Subject: Two-port network card for our rack servers

Hello,

We build rack servers and need a plug-in PCIe network card with two copper Ethernet ports of 10/100/1000 Mbit/s. Our customers run storage and office traffic on separate cables, and the sockets on our main board are used up. We expect to take 200,000 cards a year.

The card goes into a PCIe slot with four lanes at 5 GT/s, behind a full-height bracket opening (bracket 120 x 18.42 mm). Some machines have low-profile slots, so the board itself must keep to 68.9 mm in height; we will order short brackets separately. Parts may stand 14.47 mm above the board and 2.67 mm below it. A cable duct leaves 155 mm from the bracket's outer face to the card's rear end. We also plan a four-port version and want the bare board to hold sites for it.

The ports take ordinary RJ45 plugs, screened or not, 11.68 x 6.6 mm. The plug's body ends 5.89 ±0.13 mm ahead of its latch shoulders, and on some cords a nose reaches up to 2.34 mm further. Each plug blade needs at least 0.98 N of contact force. A plug should go in with less than 20 N and stay in when somebody pulls the cable with 50 N. Cables must be isolated for 1.5 kV from earth and from each other. Technicians want to see link and speed at each port, and our repair bench needs a ten-way test header, two rows at 2.54 mm.

Air reaches the card at 0 to 55 °C and about 1.5 m/s, flowing toward the bracket. The card may draw 5 W. Anything that can burn must meet UL 94 V-0.

You make boards and connectors, so you know your own limits: one slide per mould, and no hand soldering on the line.

Regards,
Server hardware purchasing

The designer's answer:

**What the card has to survive**

The hardest mechanical case is a cable pull of 50 N, or 100 N with both cables. The tightest space is the 14.47 mm above the board, which must hold plug, latch and contact springs. The hardest electrical case is a screened plug: its earthed shell slides in right under contacts that must hold 1.5 kV.

**Layout**

1. **A low board on a tall bracket.** A full-height board would give more room but can't enter the low-profile machines. I use 135.4 x 68.9 x 1.57 mm. From the bracket's outer face to the rear end that makes 137.3 mm.

2. **Ports 13.5 mm apart, in one double jack.** Four ports must fit between the upper bracket screw's head and the board's lower front corner, which are 57.2 mm apart. Four at 13.5 mm plus 1.2 mm of outer walls take 55.2 mm. At 14.5 mm they would take 59.2 mm. The two ports fitted now share one jack 28.2 mm wide.

3. **Transformers on both faces.** Each magnetics module covers 19.6 x 19.6 mm with its leads. Four in a column on one face need 78.4 mm of a 68.9 mm board, and a second column would lengthen the card to about 157 mm. One module goes on each face, leaving room for two more. At 2.1 mm high they clear the 2.67 mm limit underneath.

4. **Eight copper layers.** The order is parts, ground, signal, 3.3 V, other rails, signal, ground, parts. Both outer faces carry cable or bus pairs, and each needs a ground plane next to it. Four layers would leave the 256-ball controller no buried signal layers.

**Getting a plug, its nose and its contacts into 13.65 mm**

5. **Latch toward the board, contacts hanging from the roof.** The plug's floor is 3.4 mm above the board, which leaves room below for latch ledges and lamps. The cavity is 6.85 mm high, hooks reach 13.2 mm, and film and shield end at 13.65 mm. The shield's free roof springs reach 14.1 mm.

6. **A window in the stop wall.** The body stops 6.3 mm behind the ledges, so a nominal latched plug without a nose has 0.41 mm of play. A solid wall there would block the long noses; moving it back to 8.4 mm would give 2.5 mm of play. The latch's slot therefore runs on through the wall, and the contact carrier's front is set back by 0.2 mm opposite it. The nose has 8.59 mm before it meets the carrier, or 8.54 mm with the carrier fully forward. A flat front would leave 8.34 mm, 0.02 mm too little for the longest plug.

7. **Hooked bronze contacts.** Each is phosphor bronze 0.4 mm thick, gold-plated. A beam 5.7 mm long slopes at 31° from a hook near the port's mouth. The beam is 0.45 mm wide and the hook 0.8 mm, because the hook bends most: at the same force a 0.45 mm hook would carry 1.8 times the stress. Hooks at 1.02 mm pitch still have 0.22 mm between them.

8. **Tails in two rows.** Holes of 0.8 mm in one row at 1.02 mm would leave 0.22 mm of board between them. Short and long contacts alternate, with rows 2.5 mm apart.

9. **Film where plastic can't go.** Only 0.47 mm separates the port's roof from the hooks, too little for a moulded wall with clearance. A 0.25 mm polycarbonate guard slides in there, and a 0.2 mm film covers the contacts under the shield's roof.

**Earth and cable pull**

10. **One folded shield.** It is nickel-plated brass, 0.2 mm thick. Fingers press a screened plug's sides; wings and roof leaves press the bracket. A separate rear cover would add a piece and a joint, so the rear wall folds down and latches on two lances.

11. **A bracket stiffened by its own edges.** A flat strip of 18.42 x 0.86 mm has a second moment of 0.98 mm⁴ (18.42 x 0.86³/12). The lip folded back over the jack is 4.5 mm deep and has about 6.5 mm⁴ by itself. The other edge folds under the board and carries two screw ears.

12. **The jack is larger than its window.** The bracket's window is 27.4 mm wide against the jack's 28.2 mm, so a pulled jack bears on the bracket. If the two 2.3 mm pegs took both cables alone, their shear would be 100 / (2 x 4.15) = 12 MPa.

13. **M3 x 4 screws in tapped collars.** Sheet and collar give 1.86 mm of thread, 3.7 turns. The tip ends 2.43 mm below the board; an M3 x 5 would reach 3.43 mm and break the limit.

**Power, heat and signals**

14. **Controller above the edge fingers, without a heat sink.** This keeps the bus pairs short. The board's two faces have about 0.0164 m². At 13 W/m²K, 4.4 W warms them by 4.4 / (13 x 0.0164) = 21 K on average. The controller, at 2.8 W, will be hotter. The 12.7 mm free above it is my reserve for a heat sink.

15. **Two lamps a port, inside the jack.** They stand beside the latch slots. With four ports the board's front edge has no room for lamps between jacks.

**Making it, at 200,000 a year**

- Board: etched, laminated, drilled, routed and bevelled. Inside corners are round for the router.
- Bracket: mild steel DC01 from a progressive die, then nickel-plated. It needs one thickness, one bend radius, and relief slots at the ends of the folds.
- Housing: glass-filled PBT, V-0, moulded with one slide that draws ports, windows and lamp pockets. Draft opens toward the mouth; the rooms behind the ledges open downward, so they need no second slide.
- Contacts: progressive die, plated on the reel. Inside bend radius is two thicknesses.
- Carriers: the same PBT, moulded round eight contacts, with a cored middle. The recess for the plug's nose runs down to the carrier's foot, so it needs no slide.
- Films: polycarbonate V-0, cut on steel-rule dies, with round corners.
- Shield: progressive die, nickel-plated, rear wall left flat.
- Bought: controller, magnetics, 25 MHz crystal, three inductors, three 1 A fuses, four lamps, test header, screws, and small chips and passives, which aren't drawn.

**Putting it together**

1. Reflow the underside, then the top.
2. Slide the guards into the housing, drop in the carriers, stick on the film, slide in the lamps.
3. Push the shield on from the front, fold its rear wall down until it latches, and test the jack.
4. Put the header in, press the jack's pegs into the board, and solder pins, tails, lamp leads and legs selectively. The jack stays out of reflow because PBT would soften there.
5. Slide the bracket on from the front, its lip over the jack and its ears under the board.
6. Drive two screws from the parts' side. The upper head slips in beside the lip, so this one needs a slim driver.

**Check against the brief**

- Board height 68.9 mm: met at the nominal size, with nothing to spare, so the routing tolerance must lie wholly below it.
- Length 155 mm: met, 137.3 mm.
- Parts above and below: met, 14.1 and 2.43 mm. The bracket's lip lies higher, within the bracket's own width.
- Bracket 120 x 18.42 mm: met.
- Four lanes at 5 GT/s: to be tested.
- Ports at 10/100/1000 Mbit/s: to be tested. The crystal that times them stands about 17 mm from the controller's outer balls, so its wires are long: their capacitance must be counted in its 18 pF load, or the crystal moved closer.
- Four-port sites: missed. The holes for pins are there, but both spare sites have their tail holes at 1.27 mm pitch against the contacts' 1.02 mm, and the third site's lamp holes stand 1.5 mm too far back for the lamps' leads. Both must be redrawn to match. The lower bracket screw also stands inside the last site. That version needs its own controller, jack and fixing. A peg hole at the third site, with the two fitted ports' holes, locates a four-port jack; without it the jack would reach 34 mm past its last peg instead of 21 mm. Before release a way must be found to hold the bracket's lower end clear of the fourth site. Only 0.4 mm of board is left below that jack, so no screw fits there.
- Plug fit: met. The cavity's 11.9 x 6.85 mm leaves 0.22 and 0.25 mm round an 11.68 x 6.6 mm plug. In length, a plug at both limits measures 5.89 + 0.13 + 2.34 = 8.36 mm, and 8.54 mm remains with the carrier fully forward, which leaves 0.18 mm for moulding scatter. The recess that gives this room leaves only 0.26 to 0.32 mm of plastic before the carrier's front tails, where filling and isolation have to be tested.
- Contact force 0.98 N: to be tested. I estimate 0.99 N for the lowest, shortest plug, which is almost no margin. The highest plug, lifted to the roof, may bend the bronze slightly for good, and the lowest plug could then get less than 0.98 N. The hook's stress must be worked out against the bronze's yield strength, and the contact reshaped if it yields.
- Insertion under 20 N: to be tested. Eight beams at 1.6 N, 24° and friction 0.3 need 8 x 1.6 x tan 41° = 11 N, plus the side fingers and the plug's latch.
- Cable pull 50 N: to be tested. The ledges' roots see 25 / (2.9 x 1.73) = 5.0 MPa of shear, but the wall that carries them is only about 0.65 mm thick beside the lamp pockets. The bracket's bending under both cables' 100 N isn't shown either, and has to be worked out at its window.
- Isolation 1.5 kV: to be tested. The way round the guard's end is about 1.6 mm, and the shield's earthed rear wall ends only 1.5 mm above the level of the live solder joints.
- Power 5 W: 4.4 W estimated, to be tested.
- 55 °C air: to be tested, at the controller first.
- Lamps and test header: met, though the single-colour speed lamp must blink to tell three speeds apart.
- V-0: to be tested. Housing, carriers and films are of V-0 grades, but such a rating holds only down to a stated thickness, and one film is 0.2 mm thin. The laminate and the bought parts need proof too.
- One slide per mould, no hand soldering: met.

The model doesn't yet have three changes needed before release: a fixing for the bracket's lower end that keeps clear of the fourth site, tail holes at 1.02 mm pitch in both spare sites, and lamp holes moved 1.5 mm forward in the third.

design.py (build123d, millimetres) builds the pieces and their assembly, and ends with product, the parts list, where each made piece names the folder of its shop programs. Its other words: joins: how the copies of a body hold; flexible: thin and springy; order: each copy with the way it comes from, and how far; show: about six seconds of the product at work; stands: false if it is held, hung or bolted down; mounted: what a wall, door or bench holds; set: formed after fitting; part_of: the larger machine; yearly: how many are made in a year; spec: the ratings, loads, sizes and flows of such a product; tools: tool points with their payload.

FILE: design.py
"""Dual-port gigabit network adapter: a low-profile PCIe x4 card on a full-height bracket."""
from itertools import accumulate
from math import cos, radians, sin, tan

from build123d import *


# Board (PCIe card, low profile): x from its front edge, y from the fingers' edge, z from the solder side
BOARD_L, BOARD_H, BOARD_T, ROUTER_R = 135.4, 68.9, 1.57, 0.5
LOWER_EDGE, TAB_EDGE, FRONT_TAB, GUARD_TAB = 12.75, 4.5, 15, (33.35, 41.35)
TONGUE, TONGUE_CHAMFER, KEY_X, KEY_W, KEY_DEPTH = (45, 79.3), 0.5, 57.15, 1.9, 8.4
BEVEL, BEVEL_DEPTH = 20, 1.3
SCREWS, SCREW_HOLE = [(7.4, 11.7), (4.9, 64.5)], 3.4  # play to set the bracket against the jack
PLAIN_HOLES, PLAIN_HOLE = [(37.3, 9.1), (60.2, 24.1), (91.2, 55.3), (131.8, 65.6)], 3.2
RING_HOLES, RING_HOLE = [(x, 17.1) for x in (45.3, 92.6, 130.6)], 2.4

# Bracket (PCIe bracket, full height), in the board's frame
SHEET, BEND_R, RELIEF = 0.86, 0.6, 1.2
BRACKET_X, BRACKET_Z, BRACKET_W, BRACKET_L, TOP_Y = -1.04, -1.84, 18.42, 120, 104.86
TOE_W, TOE_L, TOE_HOLE, TOE_HOLE_Y = 10.2, 7.3, 3.6, -2
TOP_L, TOP_W, TOP_STEP, TOP_NECK = 11.43, 19.05, 2.54, 1.2
SLOT_W, SLOT_OUT, NOTCH_W, NOTCH_DEPTH, NOTCH_Z = 4.42, 5.08, 3, 3.4, 4.6
WINDOW_W, WINDOW_H, WINDOW_Z = 27.4, 11.2, 7.4
EAR_W, EAR_END, EAR_R, RAIL_X, LUG_X, LUG_Y, LUG_W = 6.8, 3.8, 2, 2, 4.2, 40.5, 3
THREAD, COLLAR_H = 3, 1
LIP_X, LIP_Y = 2.6, (9.8, 85.3)
DIMPLE_X, DIMPLE_Y, DIMPLE_L, DIMPLE_W, DIMPLE_H = 1.2, 50.7, 2.8, 1.05, 0.25

# Double jack (RJ45 jack, 8P8C, latch toward the board): x from its face, y from its middle, z from the board
JACK_Y, JACK_L, JACK_W, JACK_H, PORT_PITCH, DRAFT = 46, 15.75, 28.2, 13.65, 13.5, 0.5
PORT_W, PORT_H, LATCH_W, LEVER_W = 11.9, 6.85, 6.35, 4.1  # at the plug's stop; the draft widens them toward the mouth
PORT_FLOOR, LATCH_FLOOR, LEVER_FLOOR = 3.4, 1.8, 0.75
LEDGE_X, LATCH_ROOM, PLUG_STOP = 3.1, 4, 9.4
NOSE_ROOF, NOSE_RECESS = 6.6, 0.2  # the latch's slot runs on through the stop wall as a window, and the carrier is set back there: an RJ45 plug's nose needs up to 8.36 behind the ledges
RECESS_X, RECESS_W, COMB_X, COMB_SLOT, COMB_FLOOR, FILM_T = 1.05, 8.4, (9.75, 10.6), 0.6, 7.5, 0.2
GUARD_END, GUARD_W, GUARD_T = 4.7, 12.7, 0.25  # from a plug's screen, 6 behind its nose, it is 1.6 round the guard's end to a contact
PEG_X, PEG_D, PEG_L, PEG_HOLE, RIB_SPAN, RIB_W = 8.85, 2.3, 3.6, 2.5, 2.6, 0.5
CARRIER_X, HEAD_W, CARRIER_W, CARRIER_CORE, SHELF_Z, PLAY = 11.45, 11.8, 10.6, (1.25, 8.6, 9), 10.7, 0.1
CONTACT_W, CONTACT_T, CONTACT_R, CONTACT_PITCH = 0.45, 0.4, 0.8, 1.02
# A plug's blades, 6.02 +-0.13 high, lift the beams with 1.0 to 1.6 N, wherever it lies between ledges and stop.
HOOK_X, HOOK_TOP, HOOK_W, HOOK_NECK = 3.2, 13.2, 0.8, (5, 5.5)  # the hook is wide where it bends most, above the plug
RUN_ANGLE, RETURN_L, BEAM_ANGLE, BEAM_L = 4, 1.6, 31, 5.7
TAIL_X, TAIL_L, TAIL_POINT = (12.2, 14.7), 2.6, 0.15  # the tails keep the beams' pitch and don't fan out
TAIL_HOLE = 0.8  # 0.2 over a tail's diagonal, so that the solder rises through it
SPARE_PITCH, SPARE_HOLE, SPARE_LAMP_X = 1.27, 0.9, (8.35, 6.85)
LAMP_Y, LAMP_Z, LAMP_L, LAMP_W, LAMP_H, LAMP_WINDOW = 5.1, 1.8, 4, 2.2, 1.2, (2, 1)
LEAD_X, LEAD_PITCH, LEAD, LEAD_HOLE = 6.85, 1.7, 0.4, 0.8
SHIELD_T, SHIELD_R, SHIELD_LIFT, APRON, FLAP_L, LEG_W, LEG_X, LEG_HOLE = 0.2, 0.2, 0.3, 0.3, 3.2, 1.2, 9.25, 1.6
REAR_LIFT = 1.5  # keeps the earthed rear wall away from the tails' solder, for 1.5 kV
LEG_TIP, LEG_POINT = 0.4, 0.8  # the rear leg is pointed, and finds its hole from 0.65 off
# A lance in each side wall snaps 0.24 deep into a window of the flap, and keeps the rear wall within 0.6 degrees of shut.
LANCE_X, LANCE_Z, LANCE_W, LANCE_L, LANCE_ANGLE = 14.1, 3.6, 2, 1, 20
# The shield's springs are drawn unloaded: fingers press a plug's screen by 0.25, leaves the dimple by 0.25, and wings the bracket by 0.35.
FINGER_W, FINGER_L, FINGER_ANGLE, FINGER_TOE, FINGER_ROOM = 2.8, 5.1, 4, (0.6, 15), 0.4
LEAF_W, LEAF_L, LEAF_ANGLE, SLOT = 1.9, 7, 4, 0.3
LEAF_LEAD = 0.9  # a leaf's front edge slants back as it rises from the roof: the bracket's lip meets a ramp of 28 degrees
WING_W, WING_L, WING_ANGLE, WING_Z = 3, 6.5, 3, (2, 11)
VENT_X, VENT_L, VENT_W, PRICK_D, PRICK_PITCH, SLIT_L, SLIT_PITCH = 4.5, 5.8, 1, 0.5, 10.4, 10.4, 12.2

# Large soldered parts: their places on the board and their outer sizes
CONTROLLER, CONTROLLER_W, CONTROLLER_CAP = (75.7, 39.8), 17, 15
MAGNETICS, MAGNETICS_SIZE, MAGNETICS_SPAN, MAGNETICS_PITCH = (36.6, 51.7), (16.2, 19.6, 2.1), 18.6, 1.27
CRYSTAL, CRYSTAL_SEAT, CRYSTAL_CAN, FOOT = (70.9, 64.4), (11.4, 4.7, 0.5), [((11, 4.5), 0.7), ((10, 3.6), 3.3)], 0.15
LARGE_COIL, LARGE_COIL_SIZE = (127.6, 27.2), (12.8, 12.8, 5.5)
SMALL_COILS, SMALL_COIL_SIZE = [((123.6, 64.5), 0), ((108.9, 39.9), 90)], (6.5, 6.5, 3)
FUSES, FUSE_L, FUSE_W, FUSE_CAP = [((103.6, 20.3), 0), ((103.6, 16.3), 0), ((50, 15.6), 90)], 6.1, 2.7, 1.45
HEADER, HEADER_PITCH, HEADER_HOLE = (114.3, 61), 2.54, 1

X, Y, Z = Vector(1, 0, 0), Vector(0, 1, 0), Vector(0, 0, 1)
LOW = (Align.CENTER, Align.CENTER, Align.MIN)
PORTS = (PORT_PITCH / 2, -PORT_PITCH / 2)
SPARE_PORTS = (-1.5 * PORT_PITCH, -2.5 * PORT_PITCH)  # the sites of the four-port model stay empty
CONTACTS = [(3.5 - n) * CONTACT_PITCH for n in range(8)]
LAMPS = [port + side * LAMP_Y for port in PORTS for side in (1, -1)]
ROOF_Z = JACK_H - SHIELD_T
HOUSING_H, HOUSING_L, HOUSING_W = ROOF_Z - FILM_T, JACK_L - 2 * SHIELD_T - PLAY, JACK_W - 2 * SHIELD_T - PLAY
HOUSING_END, PORT_ROOF, FINGER_Z = SHIELD_T + HOUSING_L, PORT_FLOOR + PORT_H, PORT_FLOOR + PORT_H / 2
PORT_STEPS = [(PORT_W, PORT_FLOOR, PORT_ROOF), (LATCH_W, LATCH_FLOOR, NOSE_ROOF), (LEVER_W, LEVER_FLOOR, FINGER_Z)]
FLARE = (PLUG_STOP - SHIELD_T) * tan(radians(DRAFT))
GUARD_Z = PORT_ROOF + FLARE
HOOK_R = CONTACT_R + CONTACT_T / 2
HOOK_Z = HOOK_TOP - CONTACT_T / 2 - HOOK_R
FOLD = SHIELD_T + SHIELD_R
LIP_Z = BRACKET_Z + BRACKET_W - SHEET
TOE_Y = TOP_Y + SHEET - BRACKET_L


def on_board(x, y):
    """A point of the jack, in the board's frame."""
    return BRACKET_X + x, JACK_Y + y


TAIL_HOLES = [on_board(TAIL_X[n % 2], port + y) for port in PORTS for n, y in enumerate(CONTACTS)]
LEAD_HOLES = [on_board(LEAD_X, y + side * LEAD_PITCH / 2) for y in LAMPS for side in (1, -1)]
LEG_HOLES = [on_board(LEG_X, (JACK_W - SHIELD_T) / 2), on_board(JACK_L - SHIELD_T / 2, 0)]
PEG_HOLES = [on_board(PEG_X, port) for port in (*PORTS, SPARE_PORTS[0])]  # the third helps to locate a four-port jack
SPARE_TAILS = [on_board(TAIL_X[n % 2], port + (3.5 - n) * SPARE_PITCH) for port in SPARE_PORTS for n in range(8)]
SPARE_LEADS = [on_board(x, port + a * LAMP_Y + b * LEAD_PITCH / 2) for x, port in zip(SPARE_LAMP_X, SPARE_PORTS) for a in (1, -1) for b in (1, -1)]
SPARE_LEGS = [on_board(JACK_L - SHIELD_T / 2, -n * PORT_PITCH) for n in (1, 2)] + [on_board(LEG_X, SPARE_PORTS[1] - LAMP_Y)]
HEADER_HOLES = [(HEADER[0] + (n % 2 - 0.5) * HEADER_PITCH, HEADER[1] + (2 - n // 2) * HEADER_PITCH) for n in range(10)]


def span(u0, u1, v0, v1):
    """A rectangle from its four limits."""
    return Face(Wire.make_polygon([(u0, v0), (u1, v0), (u1, v1), (u0, v1)]))


def bend(centre, start, end, length, radius, thickness):
    """A square bend of sheet about centre, from one direction round to another."""
    with BuildPart() as part:
        with BuildSketch(Plane(centre, start, start.cross(end))):
            Circle(radius + thickness)
            Circle(radius, mode=Mode.SUBTRACT)
            add(span(0, 5, 0, 5), mode=Mode.INTERSECT)
        extrude(amount=length / 2, both=True)
    return part.part


def polar(length, angle):
    return Vector(length * cos(radians(angle)), length * sin(radians(angle)))


def spring_tab(plane, width, *steps):
    """A bent tab of the shield, step by step along its middle from the plane's origin."""
    with BuildPart() as tab:
        with BuildSketch(plane):
            with BuildLine():
                FilletPolyline(*accumulate(steps, initial=Vector()), radius=SHIELD_R + SHIELD_T / 2)
            trace(line_width=SHIELD_T)
        extrude(amount=width / 2, both=True)
    return tab.part


def board_outline():
    with BuildSketch() as outline:
        add(span(0, BOARD_L, LOWER_EDGE, BOARD_H))
        add([span(0, FRONT_TAB, TAB_EDGE, LOWER_EDGE), span(*GUARD_TAB, TAB_EDGE, LOWER_EDGE), span(*TONGUE, 0, LOWER_EDGE)])
        with Locations((KEY_X, 0)):
            SlotOverall(2 * KEY_DEPTH, KEY_W, rotation=90, mode=Mode.SUBTRACT)
        chamfer(outline.vertices().group_by(Axis.Y)[0], TONGUE_CHAMFER)
        inside = outline.vertices().filter_by_position(Axis.Y, LOWER_EDGE - 0.1, LOWER_EDGE + 0.1).sort_by(Axis.X)[:-1]
        fillet(inside[2:4], 1.8)
        fillet(inside[:2] + inside[4:], ROUTER_R)
    return outline.sketch


def make_board():
    with BuildPart() as board:
        extrude(board_outline(), BOARD_T)
        with BuildSketch(Plane.YZ) as bevels:
            drop = BEVEL_DEPTH * tan(radians(BEVEL))
            Polygon((0, 0), (BEVEL_DEPTH, 0), (0, drop), align=None)
            Polygon((0, BOARD_T), (0, BOARD_T - drop), (BEVEL_DEPTH, BOARD_T), align=None)
        extrude(bevels.sketch, BOARD_L, X, mode=Mode.SUBTRACT)
        with BuildSketch():
            for places, d in [(SCREWS, SCREW_HOLE), (PLAIN_HOLES, PLAIN_HOLE), (RING_HOLES, RING_HOLE), (PEG_HOLES, PEG_HOLE), (TAIL_HOLES, TAIL_HOLE),
                              (SPARE_TAILS, SPARE_HOLE), (LEAD_HOLES + SPARE_LEADS, LEAD_HOLE), (LEG_HOLES + SPARE_LEGS, LEG_HOLE), (HEADER_HOLES, HEADER_HOLE)]:
                with Locations(*places):
                    Circle(d / 2)
        extrude(amount=BOARD_T, mode=Mode.SUBTRACT)
    return board.part


def make_bracket():
    z0, z1, middle = BRACKET_Z, BRACKET_Z + BRACKET_W, BRACKET_Z + BRACKET_W / 2
    top0, top1 = z1 - TOP_STEP - TOP_W, z1 - TOP_STEP
    rail = (SCREWS[0][1] - EAR_W / 2, SCREWS[1][1] + EAR_W / 2)
    root, out = BRACKET_X + BEND_R, -BRACKET_X + SHEET  # where the side flanges begin; the outer face, counted outward
    shoulder, neck = TOE_Y + TOE_L, TOP_Y - BEND_R - TOP_NECK
    with BuildPart() as bracket:
        with BuildSketch(Plane((BRACKET_X, 0, 0), Z, -X)) as face:
            taper = (BRACKET_W - TOE_W) / 2
            Polygon((z0 + taper, TOE_Y), (z1 - taper, TOE_Y), (z1 - taper, shoulder), (z1, shoulder + taper), (z1, neck - 2 * TOP_STEP), (top1, neck - TOP_STEP), (top1, TOP_Y - BEND_R),
                    (top0, TOP_Y - BEND_R), (top0, neck), (z0, neck + top0 - z0), (z0, shoulder + taper), (z0 + taper, shoulder), align=None)
            fillet([v for v in face.vertices() if v.Y < TOP_Y - 1], 1)
            for (y0, y1), z, edge in ((rail, BEND_R, z0), (LIP_Y, LIP_Z - BEND_R, z1)):
                add(span(*sorted((z, edge)), y0, y1), mode=Mode.SUBTRACT)
                with Locations((edge, y0 - RELIEF / 2), (edge, y1 + RELIEF / 2)):
                    SlotCenterToCenter(2 * abs(edge - z) + 0.2, RELIEF, mode=Mode.SUBTRACT)
            with Locations((middle, TOE_HOLE_Y)):
                Circle(TOE_HOLE / 2, mode=Mode.SUBTRACT)
            with Locations((WINDOW_Z, JACK_Y)):
                RectangleRounded(WINDOW_H, WINDOW_W, 0.5, mode=Mode.SUBTRACT)
        extrude(amount=SHEET)

        # top flange, with the slot for the chassis screw
        add(bend((-out - BEND_R, TOP_Y - BEND_R, (top0 + top1) / 2), X, Y, TOP_W, BEND_R, SHEET))
        with BuildSketch(Plane((0, TOP_Y, 0), Z, -Y)) as flange:
            add(span(top0, top1, out + BEND_R, out + TOP_L))
            with Locations(((top0 + z0) / 2 - 1, out + SLOT_OUT)):
                SlotCenterToCenter(z0 - top0 + 2, SLOT_W, mode=Mode.SUBTRACT)
            with Locations((NOTCH_Z, out + TOP_L)):
                RectangleRounded(NOTCH_W, 2 * NOTCH_DEPTH, 0.6, mode=Mode.SUBTRACT)
            fillet(flange.vertices().group_by(Axis.Y)[-1], 0.8)
        extrude(amount=-SHEET)

        # rail under the board, with two screw ears and a lug
        add(bend((root, sum(rail) / 2, BEND_R), -X, -Z, rail[1] - rail[0], BEND_R, SHEET))
        with BuildSketch() as ears:
            add([span(root, RAIL_X, *rail), span(root, LUG_X, LUG_Y - LUG_W / 2, LUG_Y + LUG_W / 2)])
            add([span(root, x + EAR_END, y - EAR_W / 2, y + EAR_W / 2) for x, y in SCREWS])
            corners = [v for v in ears.vertices() if 0 < v.X <= LUG_X]
            fillet([v for v in ears.vertices() if v.X > LUG_X], EAR_R)  # clears the solder of the shield's side leg
            fillet([v for v in ears.vertices() if v in corners], 0.8)
        extrude(amount=-SHEET)
        with Locations(*[(x, y, -SHEET - COLLAR_H) for x, y in SCREWS]):
            Cylinder((THREAD + SHEET) / 2, COLLAR_H, align=LOW)
            Cylinder(THREAD / 2, COLLAR_H + SHEET, align=LOW, mode=Mode.SUBTRACT)

        # stiffening lip, whose dimple clears the jack's roof and bears on its two leaf springs
        add(bend((root, sum(LIP_Y) / 2, LIP_Z - BEND_R), -X, Z, LIP_Y[1] - LIP_Y[0], BEND_R, SHEET))
        with BuildSketch(Plane.XY.offset(LIP_Z)) as lip:
            add(span(root, LIP_X, *LIP_Y))
            fillet(lip.vertices().group_by(Axis.X)[-1], 1)
        extrude(amount=SHEET)
        for z, mode in ((LIP_Z, Mode.ADD), (LIP_Z + SHEET, Mode.SUBTRACT)):
            with BuildSketch(Plane((DIMPLE_X, DIMPLE_Y, z))):
                SlotOverall(DIMPLE_L + 2 * DIMPLE_H, DIMPLE_W + 2 * DIMPLE_H, rotation=90)
            with BuildSketch(Plane((DIMPLE_X, DIMPLE_Y, z - DIMPLE_H))):
                SlotOverall(DIMPLE_L, DIMPLE_W, rotation=90)
            loft(mode=mode)
    return bracket.part


def port_mouths(w, floor, roof):
    """The plugs' cavities or a step of their keyways, as seen from the front."""
    return [span(y - w / 2 - FLARE, y + w / 2 + FLARE, floor - FLARE, roof + FLARE) for y in PORTS]


def front_hollows():
    """The plug cavities with room for the shield's fingers and grooves for the hook guards, and the lamps' pockets with slots for their leads."""
    with BuildPart() as hollows:
        for step, end in zip(PORT_STEPS, (PLUG_STOP, CARRIER_X + PLAY, LEDGE_X)):
            with BuildSketch(Plane.YZ.offset(SHIELD_T)):
                add(port_mouths(*step))
            extrude(amount=end - SHIELD_T, taper=DRAFT)
        with BuildSketch(Plane.YZ.offset(SHIELD_T)), Locations(*[(y, FINGER_Z) for y in PORTS]):
            Rectangle(PORT_W + 2 * FINGER_ROOM, FINGER_W + 3 * PLAY)
        extrude(amount=FINGER_L + 1, taper=DRAFT)
        with BuildSketch(Plane.YZ.offset(SHIELD_T)), Locations(*[(y, GUARD_Z + GUARD_T / 2) for y in PORTS]):
            Rectangle(GUARD_W + 2 * PLAY, GUARD_T + 2 * PLAY)
        extrude(amount=GUARD_END - SHIELD_T, taper=DRAFT)
        with BuildSketch(Plane.YZ.offset(SHIELD_T)), Locations(*[(y, LAMP_Z) for y in LAMPS]):
            Rectangle(LAMP_W + 2 * PLAY, LAMP_H + 2 * PLAY)
        extrude(amount=LAMP_L + PLAY, taper=DRAFT)
        with BuildSketch(Plane.YZ.offset(SHIELD_T)), Locations(*[(y + side * LEAD_PITCH / 2, 0) for y in LAMPS for side in (1, -1)]):
            Rectangle(LEAD + 2 * PLAY, 2 * (LAMP_Z + LEAD))
        extrude(amount=LEAD_X + PLAY, taper=DRAFT)
        split(bisect_by=Plane.XY)
    return hollows.part


def top_hollows():
    """The recess for the hooks, a bay with two shelves for each carrier, and the comb that guides the tips over their whole stroke"""
    with BuildPart() as hollows:
        for x0, x1, w, top, floor in ((RECESS_X, JACK_L, RECESS_W, HOUSING_H, PORT_ROOF - PLAY), (PLUG_STOP - 1, COMB_X[0], RECESS_W - PLAY, PORT_ROOF, COMB_FLOOR + 0.8),
                                      (CARRIER_X - PLAY, JACK_L, HEAD_W + 2 * PLAY, HOUSING_H, SHELF_Z), (CARRIER_X - PLAY / 2, JACK_L, CARRIER_W + 2 * PLAY, SHELF_Z, 0)):
            with BuildSketch(Plane.XY.offset(top)):
                add([span(x0, x1, y - w / 2, y + w / 2) for y in PORTS])
            extrude(amount=floor - top, taper=DRAFT)
        with BuildSketch(Plane.XY.offset(COMB_FLOOR)):
            add([span(PLUG_STOP - 1, COMB_X[1], y + c - COMB_SLOT / 2, y + c + COMB_SLOT / 2) for y in PORTS for c in CONTACTS])
        extrude(amount=PORT_ROOF - COMB_FLOOR)
    return hollows.part


def under_hollows():
    """The room behind each pair of latch ledges."""
    with BuildPart() as hollows:
        with BuildSketch():
            add([span(LEDGE_X, LEDGE_X + LATCH_ROOM, y - LATCH_W / 2, y + LATCH_W / 2) for y in PORTS])
        extrude(amount=LATCH_FLOOR)
    return hollows.part


def make_jack_housing():
    with BuildPart() as housing:
        with BuildSketch():
            add(span(SHIELD_T, HOUSING_END, -HOUSING_W / 2, HOUSING_W / 2))
        extrude(amount=HOUSING_H)
        draft([*housing.faces().filter_by(Axis.Y), housing.faces().sort_by(Axis.X)[-1]], Plane.XY, DRAFT)
        add([front_hollows(), top_hollows(), under_hollows()], mode=Mode.SUBTRACT)
        # the pegs find the board before the tails, and their crush ribs hold the jack down for soldering
        with Locations(*[(PEG_X, y, -PEG_L) for y in PORTS]):
            Cylinder(PEG_D / 2, PEG_L, align=LOW)
        chamfer(housing.edges().group_by(Axis.Z)[0], 0.5)
        with Locations(*[(PEG_X, y) for y in PORTS]):
            add(crush_ribs())
    return housing.part

def crush_ribs():
    """Four ribs round a peg, 0.1 over its hole, with a lead-in"""
    with BuildPart() as ribs:
        with BuildSketch(Plane.XZ):
            Polygon((0, 0), (0, -BOARD_T), (PEG_D / 2 - PLAY, -BOARD_T), (RIB_SPAN / 2, -1), (RIB_SPAN / 2, 0), align=None)
        revolve()
        with BuildSketch():
            Rectangle(2 * RIB_SPAN, RIB_W), Rectangle(RIB_W, 2 * RIB_SPAN)
        extrude(amount=-BOARD_T, mode=Mode.INTERSECT)
    return ribs.part


def run_z(x):
    """The middle of a contact's upper run, which falls from the hook to the carrier."""
    return HOOK_Z + HOOK_R / cos(radians(RUN_ANGLE)) - (x - HOOK_X) * tan(radians(RUN_ANGLE))

def contact(tail_x):
    """Tail, upper run, hook, return and sloping beam."""
    with BuildPart() as part:
        with BuildSketch(Plane.XZ):
            with BuildLine():
                hook = CenterArc((HOOK_X, HOOK_Z), HOOK_R, 90 - RUN_ANGLE, 180)
                FilletPolyline((tail_x, -TAIL_L), (tail_x, run_z(tail_x)), hook @ 0, radius=HOOK_R)
                FilletPolyline(*accumulate([hook @ 1, polar(RETURN_L, -RUN_ANGLE), polar(BEAM_L, -BEAM_ANGLE)]), radius=HOOK_R)
            trace(line_width=CONTACT_T)
        extrude(amount=HOOK_W / 2, both=True)
        with BuildSketch(Plane.XY.offset(-TAIL_L)):
            Polygon((0, 0), (JACK_L, 0), (JACK_L, CONTACT_W / 2), (HOOK_NECK[1], CONTACT_W / 2), (HOOK_NECK[0], HOOK_W / 2), (0, HOOK_W / 2), align=None)
            mirror(about=Plane.XZ)
        extrude(amount=TAIL_L + JACK_H, mode=Mode.INTERSECT)
        chamfer(part.edges().group_by(Axis.Z)[0].filter_by(Axis.X), TAIL_POINT)
    return part.part


def make_short_contact():
    return contact(TAIL_X[0])


def make_long_contact():
    return contact(TAIL_X[1])


def contact_row():
    return [Pos(0, y) * contact(TAIL_X[n % 2]) for n, y in enumerate(CONTACTS)]


def make_contact_carrier():
    """Moulded over the tails of one port's contacts; its head rides on the housing's shelves"""
    parting = run_z(CARRIER_X)
    with BuildPart() as carrier:
        for w, start, end in ((HEAD_W, parting, HOUSING_H), (HEAD_W, parting, SHELF_Z), (CARRIER_W, SHELF_Z, 0)):
            with BuildSketch(Plane.XY.offset(start)):
                add(span(CARRIER_X, HOUSING_END, -w / 2, w / 2))
            extrude(amount=end - start, taper=DRAFT)
        with BuildSketch():
            with Locations((sum(TAIL_X) / 2, 0)):
                RectangleRounded(*CARRIER_CORE[:2], 0.4)
        extrude(amount=CARRIER_CORE[2], taper=DRAFT, mode=Mode.SUBTRACT)
        # room for a plug's nose, open downward for the mould; its back runs parallel to the drafted front
        with BuildSketch():
            add(span(CARRIER_X - 1, CARRIER_X + NOSE_RECESS + SHELF_Z * tan(radians(DRAFT)), -LATCH_W / 2 - 2 * PLAY, LATCH_W / 2 + 2 * PLAY))
        extrude(amount=NOSE_ROOF + PLAY, taper=DRAFT, mode=Mode.SUBTRACT)
        add(contact_row(), mode=Mode.SUBTRACT)
    return carrier.part


def make_jack_insulator():
    """Self-adhesive film between the contacts and the shield's roof, for 1.5 kV"""
    with BuildPart() as film:
        with BuildSketch(Plane.XY.offset(HOUSING_H)), Locations((JACK_L / 2, 0)):
            RectangleRounded(JACK_L - 2 * FOLD, JACK_W - 2 * FOLD, 0.8)
        extrude(amount=FILM_T)
    return film.part


def make_hook_guard():
    """Slides into a port's roof, between the contacts' hooks and a plug's screen, for 1.5 kV; the shield's face shuts it in"""
    with BuildPart() as guard:
        with BuildSketch(Plane.XY.offset(GUARD_Z)) as outline:
            add(span(SHIELD_T + PLAY / 2, GUARD_END, -GUARD_W / 2, GUARD_W / 2))
            fillet(outline.vertices(), 0.4)
        extrude(amount=GUARD_T)
    return guard.part


def lance_opening(gap):
    """An opening round a lance, seen from the side, which leaves this gap before its tip."""
    tip = LANCE_X - polar(LANCE_L, LANCE_ANGLE).X - polar(SHIELD_T / 2, LANCE_ANGLE).Y
    return span(tip - gap, LANCE_X + SHIELD_T, LANCE_Z - LANCE_W / 2 - SLOT, LANCE_Z + LANCE_W / 2 + SLOT)


def shield_hood():
    """Roof, face and sides, with all the springs and the lances."""
    x0, x1, half, top = FOLD, JACK_L - FOLD, JACK_W / 2 - FOLD, JACK_H - FOLD  # the lines where the bends begin
    shoulder, root, dimple = top - 2 * SHIELD_T, PORT_W / 2 + FOLD + SHIELD_T / 4, Vector(DIMPLE_X - BRACKET_X, DIMPLE_Y - JACK_Y)
    with BuildPart() as hood:
        with BuildSketch(Plane.XY.offset(ROOF_Z)):
            add(span(x0, x1, -half, half))
            with Locations(dimple):
                Rectangle(LEAF_W + 2 * SLOT, 2 * LEAF_L + 3 * SLOT, mode=Mode.SUBTRACT)
            with Locations((VENT_X, dimple.Y)):
                Rectangle(VENT_W, VENT_L, mode=Mode.SUBTRACT)
                with Locations((-0.4, PRICK_PITCH / 2), (-0.4, -PRICK_PITCH / 2)):
                    Circle(PRICK_D / 2, mode=Mode.SUBTRACT)
        extrude(amount=SHIELD_T)
        add(bend((x0, 0, top), Z, -X, 2 * half - 2 * SHIELD_T, SHIELD_R, SHIELD_T))
        with BuildSketch(Plane.YZ):
            add([span(-JACK_W / 2, JACK_W / 2, -APRON, shoulder), span(SHIELD_T - half, half - SHIELD_T, shoulder, top)])
            add([mouth for step in PORT_STEPS for mouth in port_mouths(*step)], mode=Mode.SUBTRACT)
            with Locations(*[(y, FINGER_Z) for y in PORTS]):
                Rectangle(2 * root, FINGER_W + 2 * SLOT, mode=Mode.SUBTRACT)
            with Locations(*[(y, LAMP_Z) for y in LAMPS]):
                Rectangle(*LAMP_WINDOW, mode=Mode.SUBTRACT)
        extrude(amount=SHIELD_T)
        for side in (1, -1):
            add(bend((JACK_L / 2, side * half, top), Z, side * Y, x1 - x0 - 2 * SHIELD_T, SHIELD_R, SHIELD_T))
            with BuildSketch(Plane.XZ.offset(-side * JACK_W / 2)):
                add([span(SHIELD_T + PLAY, HOUSING_END, SHIELD_LIFT, shoulder), span(x0 + SHIELD_T, x1 - SHIELD_T, shoulder, top)])
                if side > 0:
                    add(span(LEG_X - LEG_W / 2, LEG_X + LEG_W / 2, -TAIL_L, SHIELD_LIFT))
                add(lance_opening(SLOT), mode=Mode.SUBTRACT)
            extrude(amount=side * SHIELD_T)
            add(spring_tab(Plane((LANCE_X + SHIELD_T, side * (JACK_W - SHIELD_T) / 2, LANCE_Z), -X, -side * Z), LANCE_W, polar(SHIELD_T, 0), polar(LANCE_L, LANCE_ANGLE)))
            for y in PORTS:
                add(spring_tab(Plane((SHIELD_T / 2, y + side * root, FINGER_Z), -side * Y, side * Z), FINGER_W,
                               polar(root - (PORT_W + SHIELD_T) / 2, 0), polar(FINGER_L, 90 - FINGER_ANGLE), polar(FINGER_TOE[0], 90 + FINGER_TOE[1])))
            for z in WING_Z:
                add(spring_tab(Plane((SHIELD_T / 2, side * JACK_W / 2, z), side * Y, side * Z), WING_W, polar(SLOT, 0), polar(WING_L, WING_ANGLE)))
            add(spring_tab(Plane(dimple + (0, side * (LEAF_L + 1.5 * SLOT), JACK_H - SHIELD_T / 2), -side * Y, -side * X), LEAF_W, polar(SLOT, 0), polar(LEAF_L, LEAF_ANGLE)))
        with BuildSketch(Plane.XY.offset(ROOF_Z)), Locations(dimple - (LEAF_W / 2, 0)):
            Polygon((0, -LEAF_L), (LEAF_LEAD, 0), (0, LEAF_L), align=None)
        extrude(amount=1, mode=Mode.SUBTRACT)
    return hood.part


def shield_back():
    """The rear wall below its fold, with its leg and two flaps that close the corners and latch on the lances."""
    half, top = JACK_W / 2 - FOLD - SHIELD_T, JACK_H - FOLD
    shoulder = top - 2 * FOLD
    with BuildPart() as back:
        with BuildSketch(Plane.YZ.offset(JACK_L)):
            Polygon((0, -TAIL_L), (LEG_TIP / 2, -TAIL_L), (LEG_W / 2, LEG_POINT - TAIL_L), (LEG_W / 2, REAR_LIFT), (half, REAR_LIFT), (half, top), (0, top), align=None)
            mirror(about=Plane.YZ)
        extrude(amount=-SHIELD_T)
        for side in (1, -1):
            add(spring_tab(Plane((JACK_L - SHIELD_T / 2, side * half, (REAR_LIFT + shoulder) / 2), side * Y, side * Z), shoulder - REAR_LIFT, polar(FOLD + 2 * SHIELD_T, 0), polar(FLAP_L, 90)))
        with BuildSketch(Plane.XZ):
            add(lance_opening(PLAY))
        extrude(amount=JACK_W, both=True, mode=Mode.SUBTRACT)
    return back.part


def rear_fold():
    """Where the rear fold stands: three bridges between two slits."""
    half = JACK_W / 2 - FOLD - SHIELD_T
    inner, outer = (SLIT_PITCH - SLIT_L) / 2, (SLIT_PITCH + SLIT_L) / 2
    return [(-half, -outer), (-inner, inner), (outer, half)]


def make_jack_shield():
    """Pushed onto the housing from the front; its rear wall is then folded down until it latches, which shuts in carriers, guards and lamps."""
    with BuildPart() as shield:
        add([shield_hood(), shield_back()])
        add([bend((JACK_L - FOLD, (y0 + y1) / 2, JACK_H - FOLD), Z, X, y1 - y0, SHIELD_R, SHIELD_T) for y0, y1 in rear_fold()])
    return shield.part


def make_lamp():
    with BuildPart() as lamp:
        with Locations((SHIELD_T + LAMP_L / 2, 0, LAMP_Z)):
            Box(LAMP_L, LAMP_W, LAMP_H)
        for side in (1, -1):
            with BuildSketch(Plane.XZ.offset(side * LEAD_PITCH / 2)):
                with BuildLine():
                    FilletPolyline((LAMP_L, LAMP_Z), (LEAD_X, LAMP_Z), (LEAD_X, -TAIL_L), radius=0.6)
                trace(line_width=LEAD)
            extrude(amount=LEAD / 2, both=True)
    return lamp.part


def make_controller():
    """Ball grid package: the layer of balls, the substrate and the moulded cap."""
    with BuildPart() as chip:
        Box(CONTROLLER_W - 1.5, CONTROLLER_W - 1.5, 0.4, align=LOW)  # 256 balls at 1.0
        with Locations((0, 0, 0.4)):
            Box(CONTROLLER_W, CONTROLLER_W, 0.5, align=LOW)
        with BuildSketch(Plane.XY.offset(0.9)) as cap:
            Rectangle(CONTROLLER_CAP, CONTROLLER_CAP)
            chamfer(cap.vertices(), 1.2)
        extrude(amount=0.85, taper=25)
    return chip.part


def make_magnetics_case():
    with BuildPart() as case:
        Box(*MAGNETICS_SIZE, align=LOW)
        chamfer(case.edges().group_by(Axis.Z)[-1], 0.2)
    return case.part


def make_magnetics_leads():
    wall, toe = MAGNETICS_SIZE[0] / 2, MAGNETICS_SPAN / 2 + 0.5
    with BuildPart() as leads:
        for n in range(12):
            with BuildSketch(Plane.XZ.offset((n - 5.5) * MAGNETICS_PITCH)):
                with BuildLine():
                    FilletPolyline((wall, 1), (wall + 0.6, 1), (wall + 0.6, 0.1), (toe, 0.1), radius=0.3)
                trace(line_width=0.2)
            extrude(amount=0.22, both=True)
        mirror(about=Plane.YZ)
    return leads.part


def both_ends(terminal):
    return [terminal, Rot(0, 0, 180) * terminal]


def make_crystal_lead():
    with BuildPart() as lead:
        with Locations((CRYSTAL_SEAT[0] / 2 - 1.6, 0)):
            Box(4.4, 0.8, FOOT, align=LOW)
    return lead.part


def make_crystal_seat():
    with BuildPart() as seat:
        Box(*CRYSTAL_SEAT, align=LOW)
        add(both_ends(make_crystal_lead()), mode=Mode.SUBTRACT)
    return seat.part


def make_crystal_can():
    with BuildPart() as can:
        for size, height in CRYSTAL_CAN:
            with BuildSketch(Plane.XY.offset(CRYSTAL_SEAT[2])):
                SlotOverall(*size)
            extrude(amount=height)
        fillet(can.edges().group_by(Axis.Z)[-1], 0.5)
    return can.part


def coil(length, width, height):
    with BuildPart() as body:
        with BuildSketch(Plane.XY.offset(FOOT)):
            RectangleRounded(length, width, 0.6)
        extrude(amount=height - FOOT)
        chamfer(body.edges().group_by(Axis.Z)[-1], 0.2)
    return body.part


def coil_end(length, width, height):
    """A terminal, folded under the body."""
    with BuildPart() as end:
        with Locations((length / 2 - 0.5, 0)):
            Box(1 + 4 * FOOT, width * 0.4, height / 2, align=LOW)
        add(coil(length, width, height), mode=Mode.SUBTRACT)
    return end.part


def make_fuse_body():
    with BuildPart() as body:
        with Locations((0, 0, 0.1)):
            Box(FUSE_L - 2 * FUSE_CAP, FUSE_W - 0.2, FUSE_W - 0.2, align=LOW)
    return body.part


def make_fuse_cap():
    with BuildPart() as cap:
        with Locations(((FUSE_L - FUSE_CAP) / 2, 0)):
            Box(FUSE_CAP, FUSE_W, FUSE_W, align=LOW)
        fillet(cap.edges().filter_by(Axis.X), 0.3)
    return cap.part


def make_header_pins():
    with BuildPart() as pins:
        with Locations((0, 0, -3)), GridLocations(HEADER_PITCH, HEADER_PITCH, 2, 5):
            Box(0.64, 0.64, 11.54, align=LOW)
    return pins.part


def make_header_bar():
    with BuildPart() as bar:
        with BuildSketch():
            Rectangle(2 * HEADER_PITCH, 5 * HEADER_PITCH)
            with GridLocations(2 * HEADER_PITCH, HEADER_PITCH, 2, 6):
                Rectangle(0.64, 0.64, rotation=45, mode=Mode.SUBTRACT)
        extrude(amount=HEADER_PITCH)
        add(make_header_pins(), mode=Mode.SUBTRACT)
    return bar.part


def make_screw():
    """ISO 7045 M3 x 4."""
    with BuildPart() as screw:
        Cylinder(2.8, 2.4, align=LOW)
        fillet(screw.edges().group_by(Axis.Z)[-1], 1.3)
        with Locations((0, 0, -4)):
            Cylinder(THREAD / 2, 4, align=LOW)
        with Locations((0, 0, 1), Location((0, 0, 1), (0, 0, 90))):
            Box(3, 0.7, 2, align=LOW, mode=Mode.SUBTRACT)
    return screw.part


if __name__ == "__main__":
    card = Location((0, BOARD_T, -TOE_Y), (90, 0, 0))  # upright as in a server, the parts toward -y
    top, under = card * Pos(0, 0, BOARD_T), card * Pos(*MAGNETICS) * Rot(0, 180, 0)
    jack = top * Pos(*on_board(0, 0))
    short, long, carrier, lamp, screw = make_short_contact(), make_long_contact(), make_contact_carrier(), make_lamp(), make_screw()
    case, leads, fuse, caps = make_magnetics_case(), make_magnetics_leads(), make_fuse_body(), both_ends(make_fuse_cap())
    assembly = Compound(children=[
        card * make_board(),  # Board-1
        card * make_bracket(),  # Bracket-1
        *[top * Pos(*at) * screw for at in SCREWS],  # Screw
        jack * make_jack_housing(),  # Jack housing-1
        jack * make_jack_insulator(),  # Jack insulator-1
        *[jack * Pos(0, port) * make_hook_guard() for port in PORTS],  # Hook guard
        jack * make_jack_shield(),  # Jack shield-1
        *[jack * Pos(0, port) * carrier for port in PORTS],  # Contact carrier
        *[jack * Pos(0, port + y) * short for port in PORTS for y in CONTACTS[::2]],  # Short contact
        *[jack * Pos(0, port + y) * long for port in PORTS for y in CONTACTS[1::2]],  # Long contact
        *[jack * Pos(0, y) * lamp for y in LAMPS[::2]],  # Link lamp
        *[jack * Pos(0, y) * lamp for y in LAMPS[1::2]],  # Speed lamp
        top * Pos(*CONTROLLER) * make_controller(),  # Controller-1
        *[place * case for place in (top * Pos(*MAGNETICS), under)],  # Magnetics case
        *[place * leads for place in (top * Pos(*MAGNETICS), under)],  # Magnetics leads
        top * Pos(*CRYSTAL) * make_crystal_can(),  # Crystal can-1
        top * Pos(*CRYSTAL) * make_crystal_seat(),  # Crystal seat-1
        *[top * Pos(*CRYSTAL) * lead for lead in both_ends(make_crystal_lead())],  # Crystal lead
        top * Pos(*LARGE_COIL) * Rot(0, 0, 90) * coil(*LARGE_COIL_SIZE),  # Large inductor-1
        *[top * Pos(*LARGE_COIL) * Rot(0, 0, 90) * end for end in both_ends(coil_end(*LARGE_COIL_SIZE))],  # Large inductor end
        *[top * Pos(*at) * Rot(0, 0, turn) * coil(*SMALL_COIL_SIZE) for at, turn in SMALL_COILS],  # Small inductor
        *[top * Pos(*at) * Rot(0, 0, turn) * end for at, turn in SMALL_COILS for end in both_ends(coil_end(*SMALL_COIL_SIZE))],  # Small inductor end
        *[top * Pos(*at) * Rot(0, 0, turn) * fuse for at, turn in FUSES],  # Fuse body
        *[top * Pos(*at) * Rot(0, 0, turn) * cap for at, turn in FUSES for cap in caps],  # Fuse cap
        top * Pos(*HEADER) * make_header_bar(),  # Header bar-1
        top * Pos(*HEADER) * make_header_pins(),  # Header pins-1
    ])


def copies(name, count, first=1):
    return [f"{name}-{n}" for n in range(first, first + count)]


FRONT, BACK = [0, -1, 0], [0, 1, 0]
ROWS = [copies("Short contact", 4, n) + copies("Long contact", 4, n) for n in (1, 5)]
LAMP_COPIES = copies("Link lamp", 2) + copies("Speed lamp", 2)
REFLOWED = ["Controller-1", "Magnetics leads-1", *copies("Crystal lead", 2), *copies("Large inductor end", 2), *copies("Small inductor end", 4), *copies("Fuse cap", 6)]
MAGNETICS_UNIT = "gigabit Ethernet magnetics module, one port, 24 leads, 1.5 kV"
product = {
    "name": "Dual-port gigabit PCIe network adapter",
    "yearly": 200000,
    "pieces": {
        "Board": {"folder": "board", "material": "FR4", "finish": "green mask"},
        "Bracket": {"folder": "bracket", "material": "steel DC01", "finish": "nickel"},
        "Jack housing": {"folder": "jack_housing", "material": "PBT-GF30 V0", "finish": "black plastic"},
        "Jack insulator": {"folder": "jack_insulator", "material": "PC V0", "finish": "black plastic"},
        "Hook guard": {"folder": "hook_guard", "material": "PC V0", "finish": "black plastic"},
        "Jack shield": {"folder": "jack_shield", "material": "brass C260", "finish": "nickel", "flexible": True, "set": True},
        "Contact carrier": {"folder": "contact_carrier", "material": "PBT-GF30 V0", "finish": "black plastic"},
        "Short contact": {"folder": "short_contact", "material": "phosphor bronze", "finish": "gold", "flexible": True},
        "Long contact": {"folder": "long_contact", "material": "phosphor bronze", "finish": "gold", "flexible": True},
        "Screw": {"bought": "ISO7045 M3x4", "finish": "nickel"},
        "Link lamp": {"bought": "rectangular LED 2.2 x 1.2, green, 2 V 5 mA, right-angle leads", "material": "epoxy", "finish": "#7fd08a plastic", "grams": 0.05},
        "Speed lamp": {"bought": "rectangular LED 2.2 x 1.2, yellow, 2 V 5 mA, right-angle leads", "material": "epoxy", "finish": "#e0d070 plastic", "grams": 0.05},
        "Controller": {"bought": "dual gigabit Ethernet controller chip, BGA-256 17 x 17, 2.8 W", "material": "epoxy", "finish": "#2b2b30 plastic", "grams": 1},
        # magnetics, crystal, inductors, fuses and header each come as one unit, listed here by body and terminals
        "Magnetics case": {"bought": MAGNETICS_UNIT, "material": "epoxy", "finish": "#2b2b30 plastic", "grams": 1.4},
        "Magnetics leads": {"bought": MAGNETICS_UNIT, "material": "copper", "finish": "tin", "grams": 0.04},
        "Crystal can": {"bought": "quartz crystal 25 MHz, 18 pF load, HC-49 SMD", "material": "steel", "finish": "nickel", "grams": 0.5},
        "Crystal seat": {"bought": "quartz crystal 25 MHz, 18 pF load, HC-49 SMD", "material": "PPS", "finish": "black plastic", "grams": 0.04},
        "Crystal lead": {"bought": "quartz crystal 25 MHz, 18 pF load, HC-49 SMD", "material": "copper", "finish": "tin", "grams": 0.005},
        "Large inductor": {"bought": "power inductor 2.2 uH 12 A, 13 x 13 x 5.5", "material": "ferrite", "finish": "#2b2b30 plastic", "grams": 4.8},
        "Large inductor end": {"bought": "power inductor 2.2 uH 12 A, 13 x 13 x 5.5", "material": "copper", "finish": "tin", "grams": 0.05},
        "Small inductor": {"bought": "power inductor 3.3 uH 6 A, 7 x 6.5 x 3", "material": "ferrite", "finish": "#6b6159 plastic", "grams": 0.7},
        "Small inductor end": {"bought": "power inductor 3.3 uH 6 A, 7 x 6.5 x 3", "material": "copper", "finish": "tin", "grams": 0.015},
        "Fuse body": {"bought": "surface-mount fuse 1 A, 6.1 x 2.7", "material": "ceramic", "finish": "white plastic", "grams": 0.05},
        "Fuse cap": {"bought": "surface-mount fuse 1 A, 6.1 x 2.7", "material": "brass", "finish": "gold", "grams": 0.04},
        "Header bar": {"bought": "board connector, ten-way male header, two rows at 2.54", "material": "PBT", "finish": "black plastic", "grams": 0.2},
        "Header pins": {"bought": "board connector, ten-way male header, two rows at 2.54", "material": "brass", "finish": "gold", "grams": 0.4},
    },
    "joins": [*[[copy, "Board-1", "solder"] for copy in [*REFLOWED, "Magnetics leads-2", "Header pins-1", "Jack shield-1", *LAMP_COPIES, *ROWS[0], *ROWS[1]]],
              *[[carrier, copy, "overmould"] for carrier, row in zip(copies("Contact carrier", 2), ROWS) for copy in row],
              ["Jack housing-1", "Board-1", "press"], ["Jack insulator-1", "Jack housing-1", "glue"],
              ["Header bar-1", "Header pins-1", "press"]],

    "order": [
        {"put": ["Board-1"]},
        {"put": ["Magnetics case-2", "Magnetics leads-2"], "from": BACK, "travel": 10},
        {"put": [*REFLOWED, "Crystal can-1", "Crystal seat-1", "Magnetics case-1", "Large inductor-1", *copies("Small inductor", 2), *copies("Fuse body", 3)], "from": FRONT, "travel": 10},
        {"put": ["Header bar-1", "Header pins-1"], "from": FRONT, "travel": 15},
        # short and long contacts come from their own reels; a carrier is moulded round them, not pushed onto them
        *[{"group": f"insert {n}", "steps": [{"put": row[:4]}, {"put": row[4:], "from": FRONT, "travel": 20}, {"put": [f"Contact carrier-{n}"], "from": BACK, "travel": 20}]} for n, row in enumerate(ROWS, 1)],
        {"group": "jack", "steps": [
            {"put": ["Jack housing-1"]},
            {"put": copies("Hook guard", 2), "from": [-1, 0, 0], "travel": 10},
            {"put": ["@insert 1"], "from": FRONT, "travel": 20},
            {"put": ["@insert 2"], "from": FRONT, "travel": 20},
            {"put": ["Jack insulator-1"], "from": FRONT, "travel": 10},
            {"put": LAMP_COPIES, "from": [-1, 0, 0], "travel": 10},
            {"put": ["Jack shield-1"], "from": [-1, 0, 0], "travel": 35}]},
        {"put": ["@jack"], "from": FRONT, "travel": 15},  # a closed and tested unit; then all tails and legs are soldered
        {"put": ["Bracket-1"], "from": [-1, 0, 0], "travel": 20},
        {"put": ["Screw-1"], "from": FRONT, "travel": 20},
        {"put": ["Screw-2"], "path": [[0, -6, 0], [2, 0, 0], [0, -16, 0]]},  # its head passes beside the lip
    ],
    "show": [{"light": True, "seconds": 2}, {"light": False, "seconds": 0.5}, {"light": True, "seconds": 0.5}, {"light": False, "seconds": 0.5}, {"light": True, "seconds": 2.5}],
    "stands": False, "mounted": ["Bracket-1"], "part_of": "server",
    "spec": {"mates": [["Board-1", "PCIe card"], ["Bracket-1", "PCIe bracket"], ["Jack housing-1", "RJ45 jack"]],
             "swap": {"pull": [0, 0, 1], "grip": "Board-1", "tools": True},
             "air": {"in": [1, 0, 0], "watts": 4.4, "rise": 15, "m_s": 1.5}, "volts": 12, "watts": 4.4},  # the slot also gives 3.3 V and standby 3.3 V
}
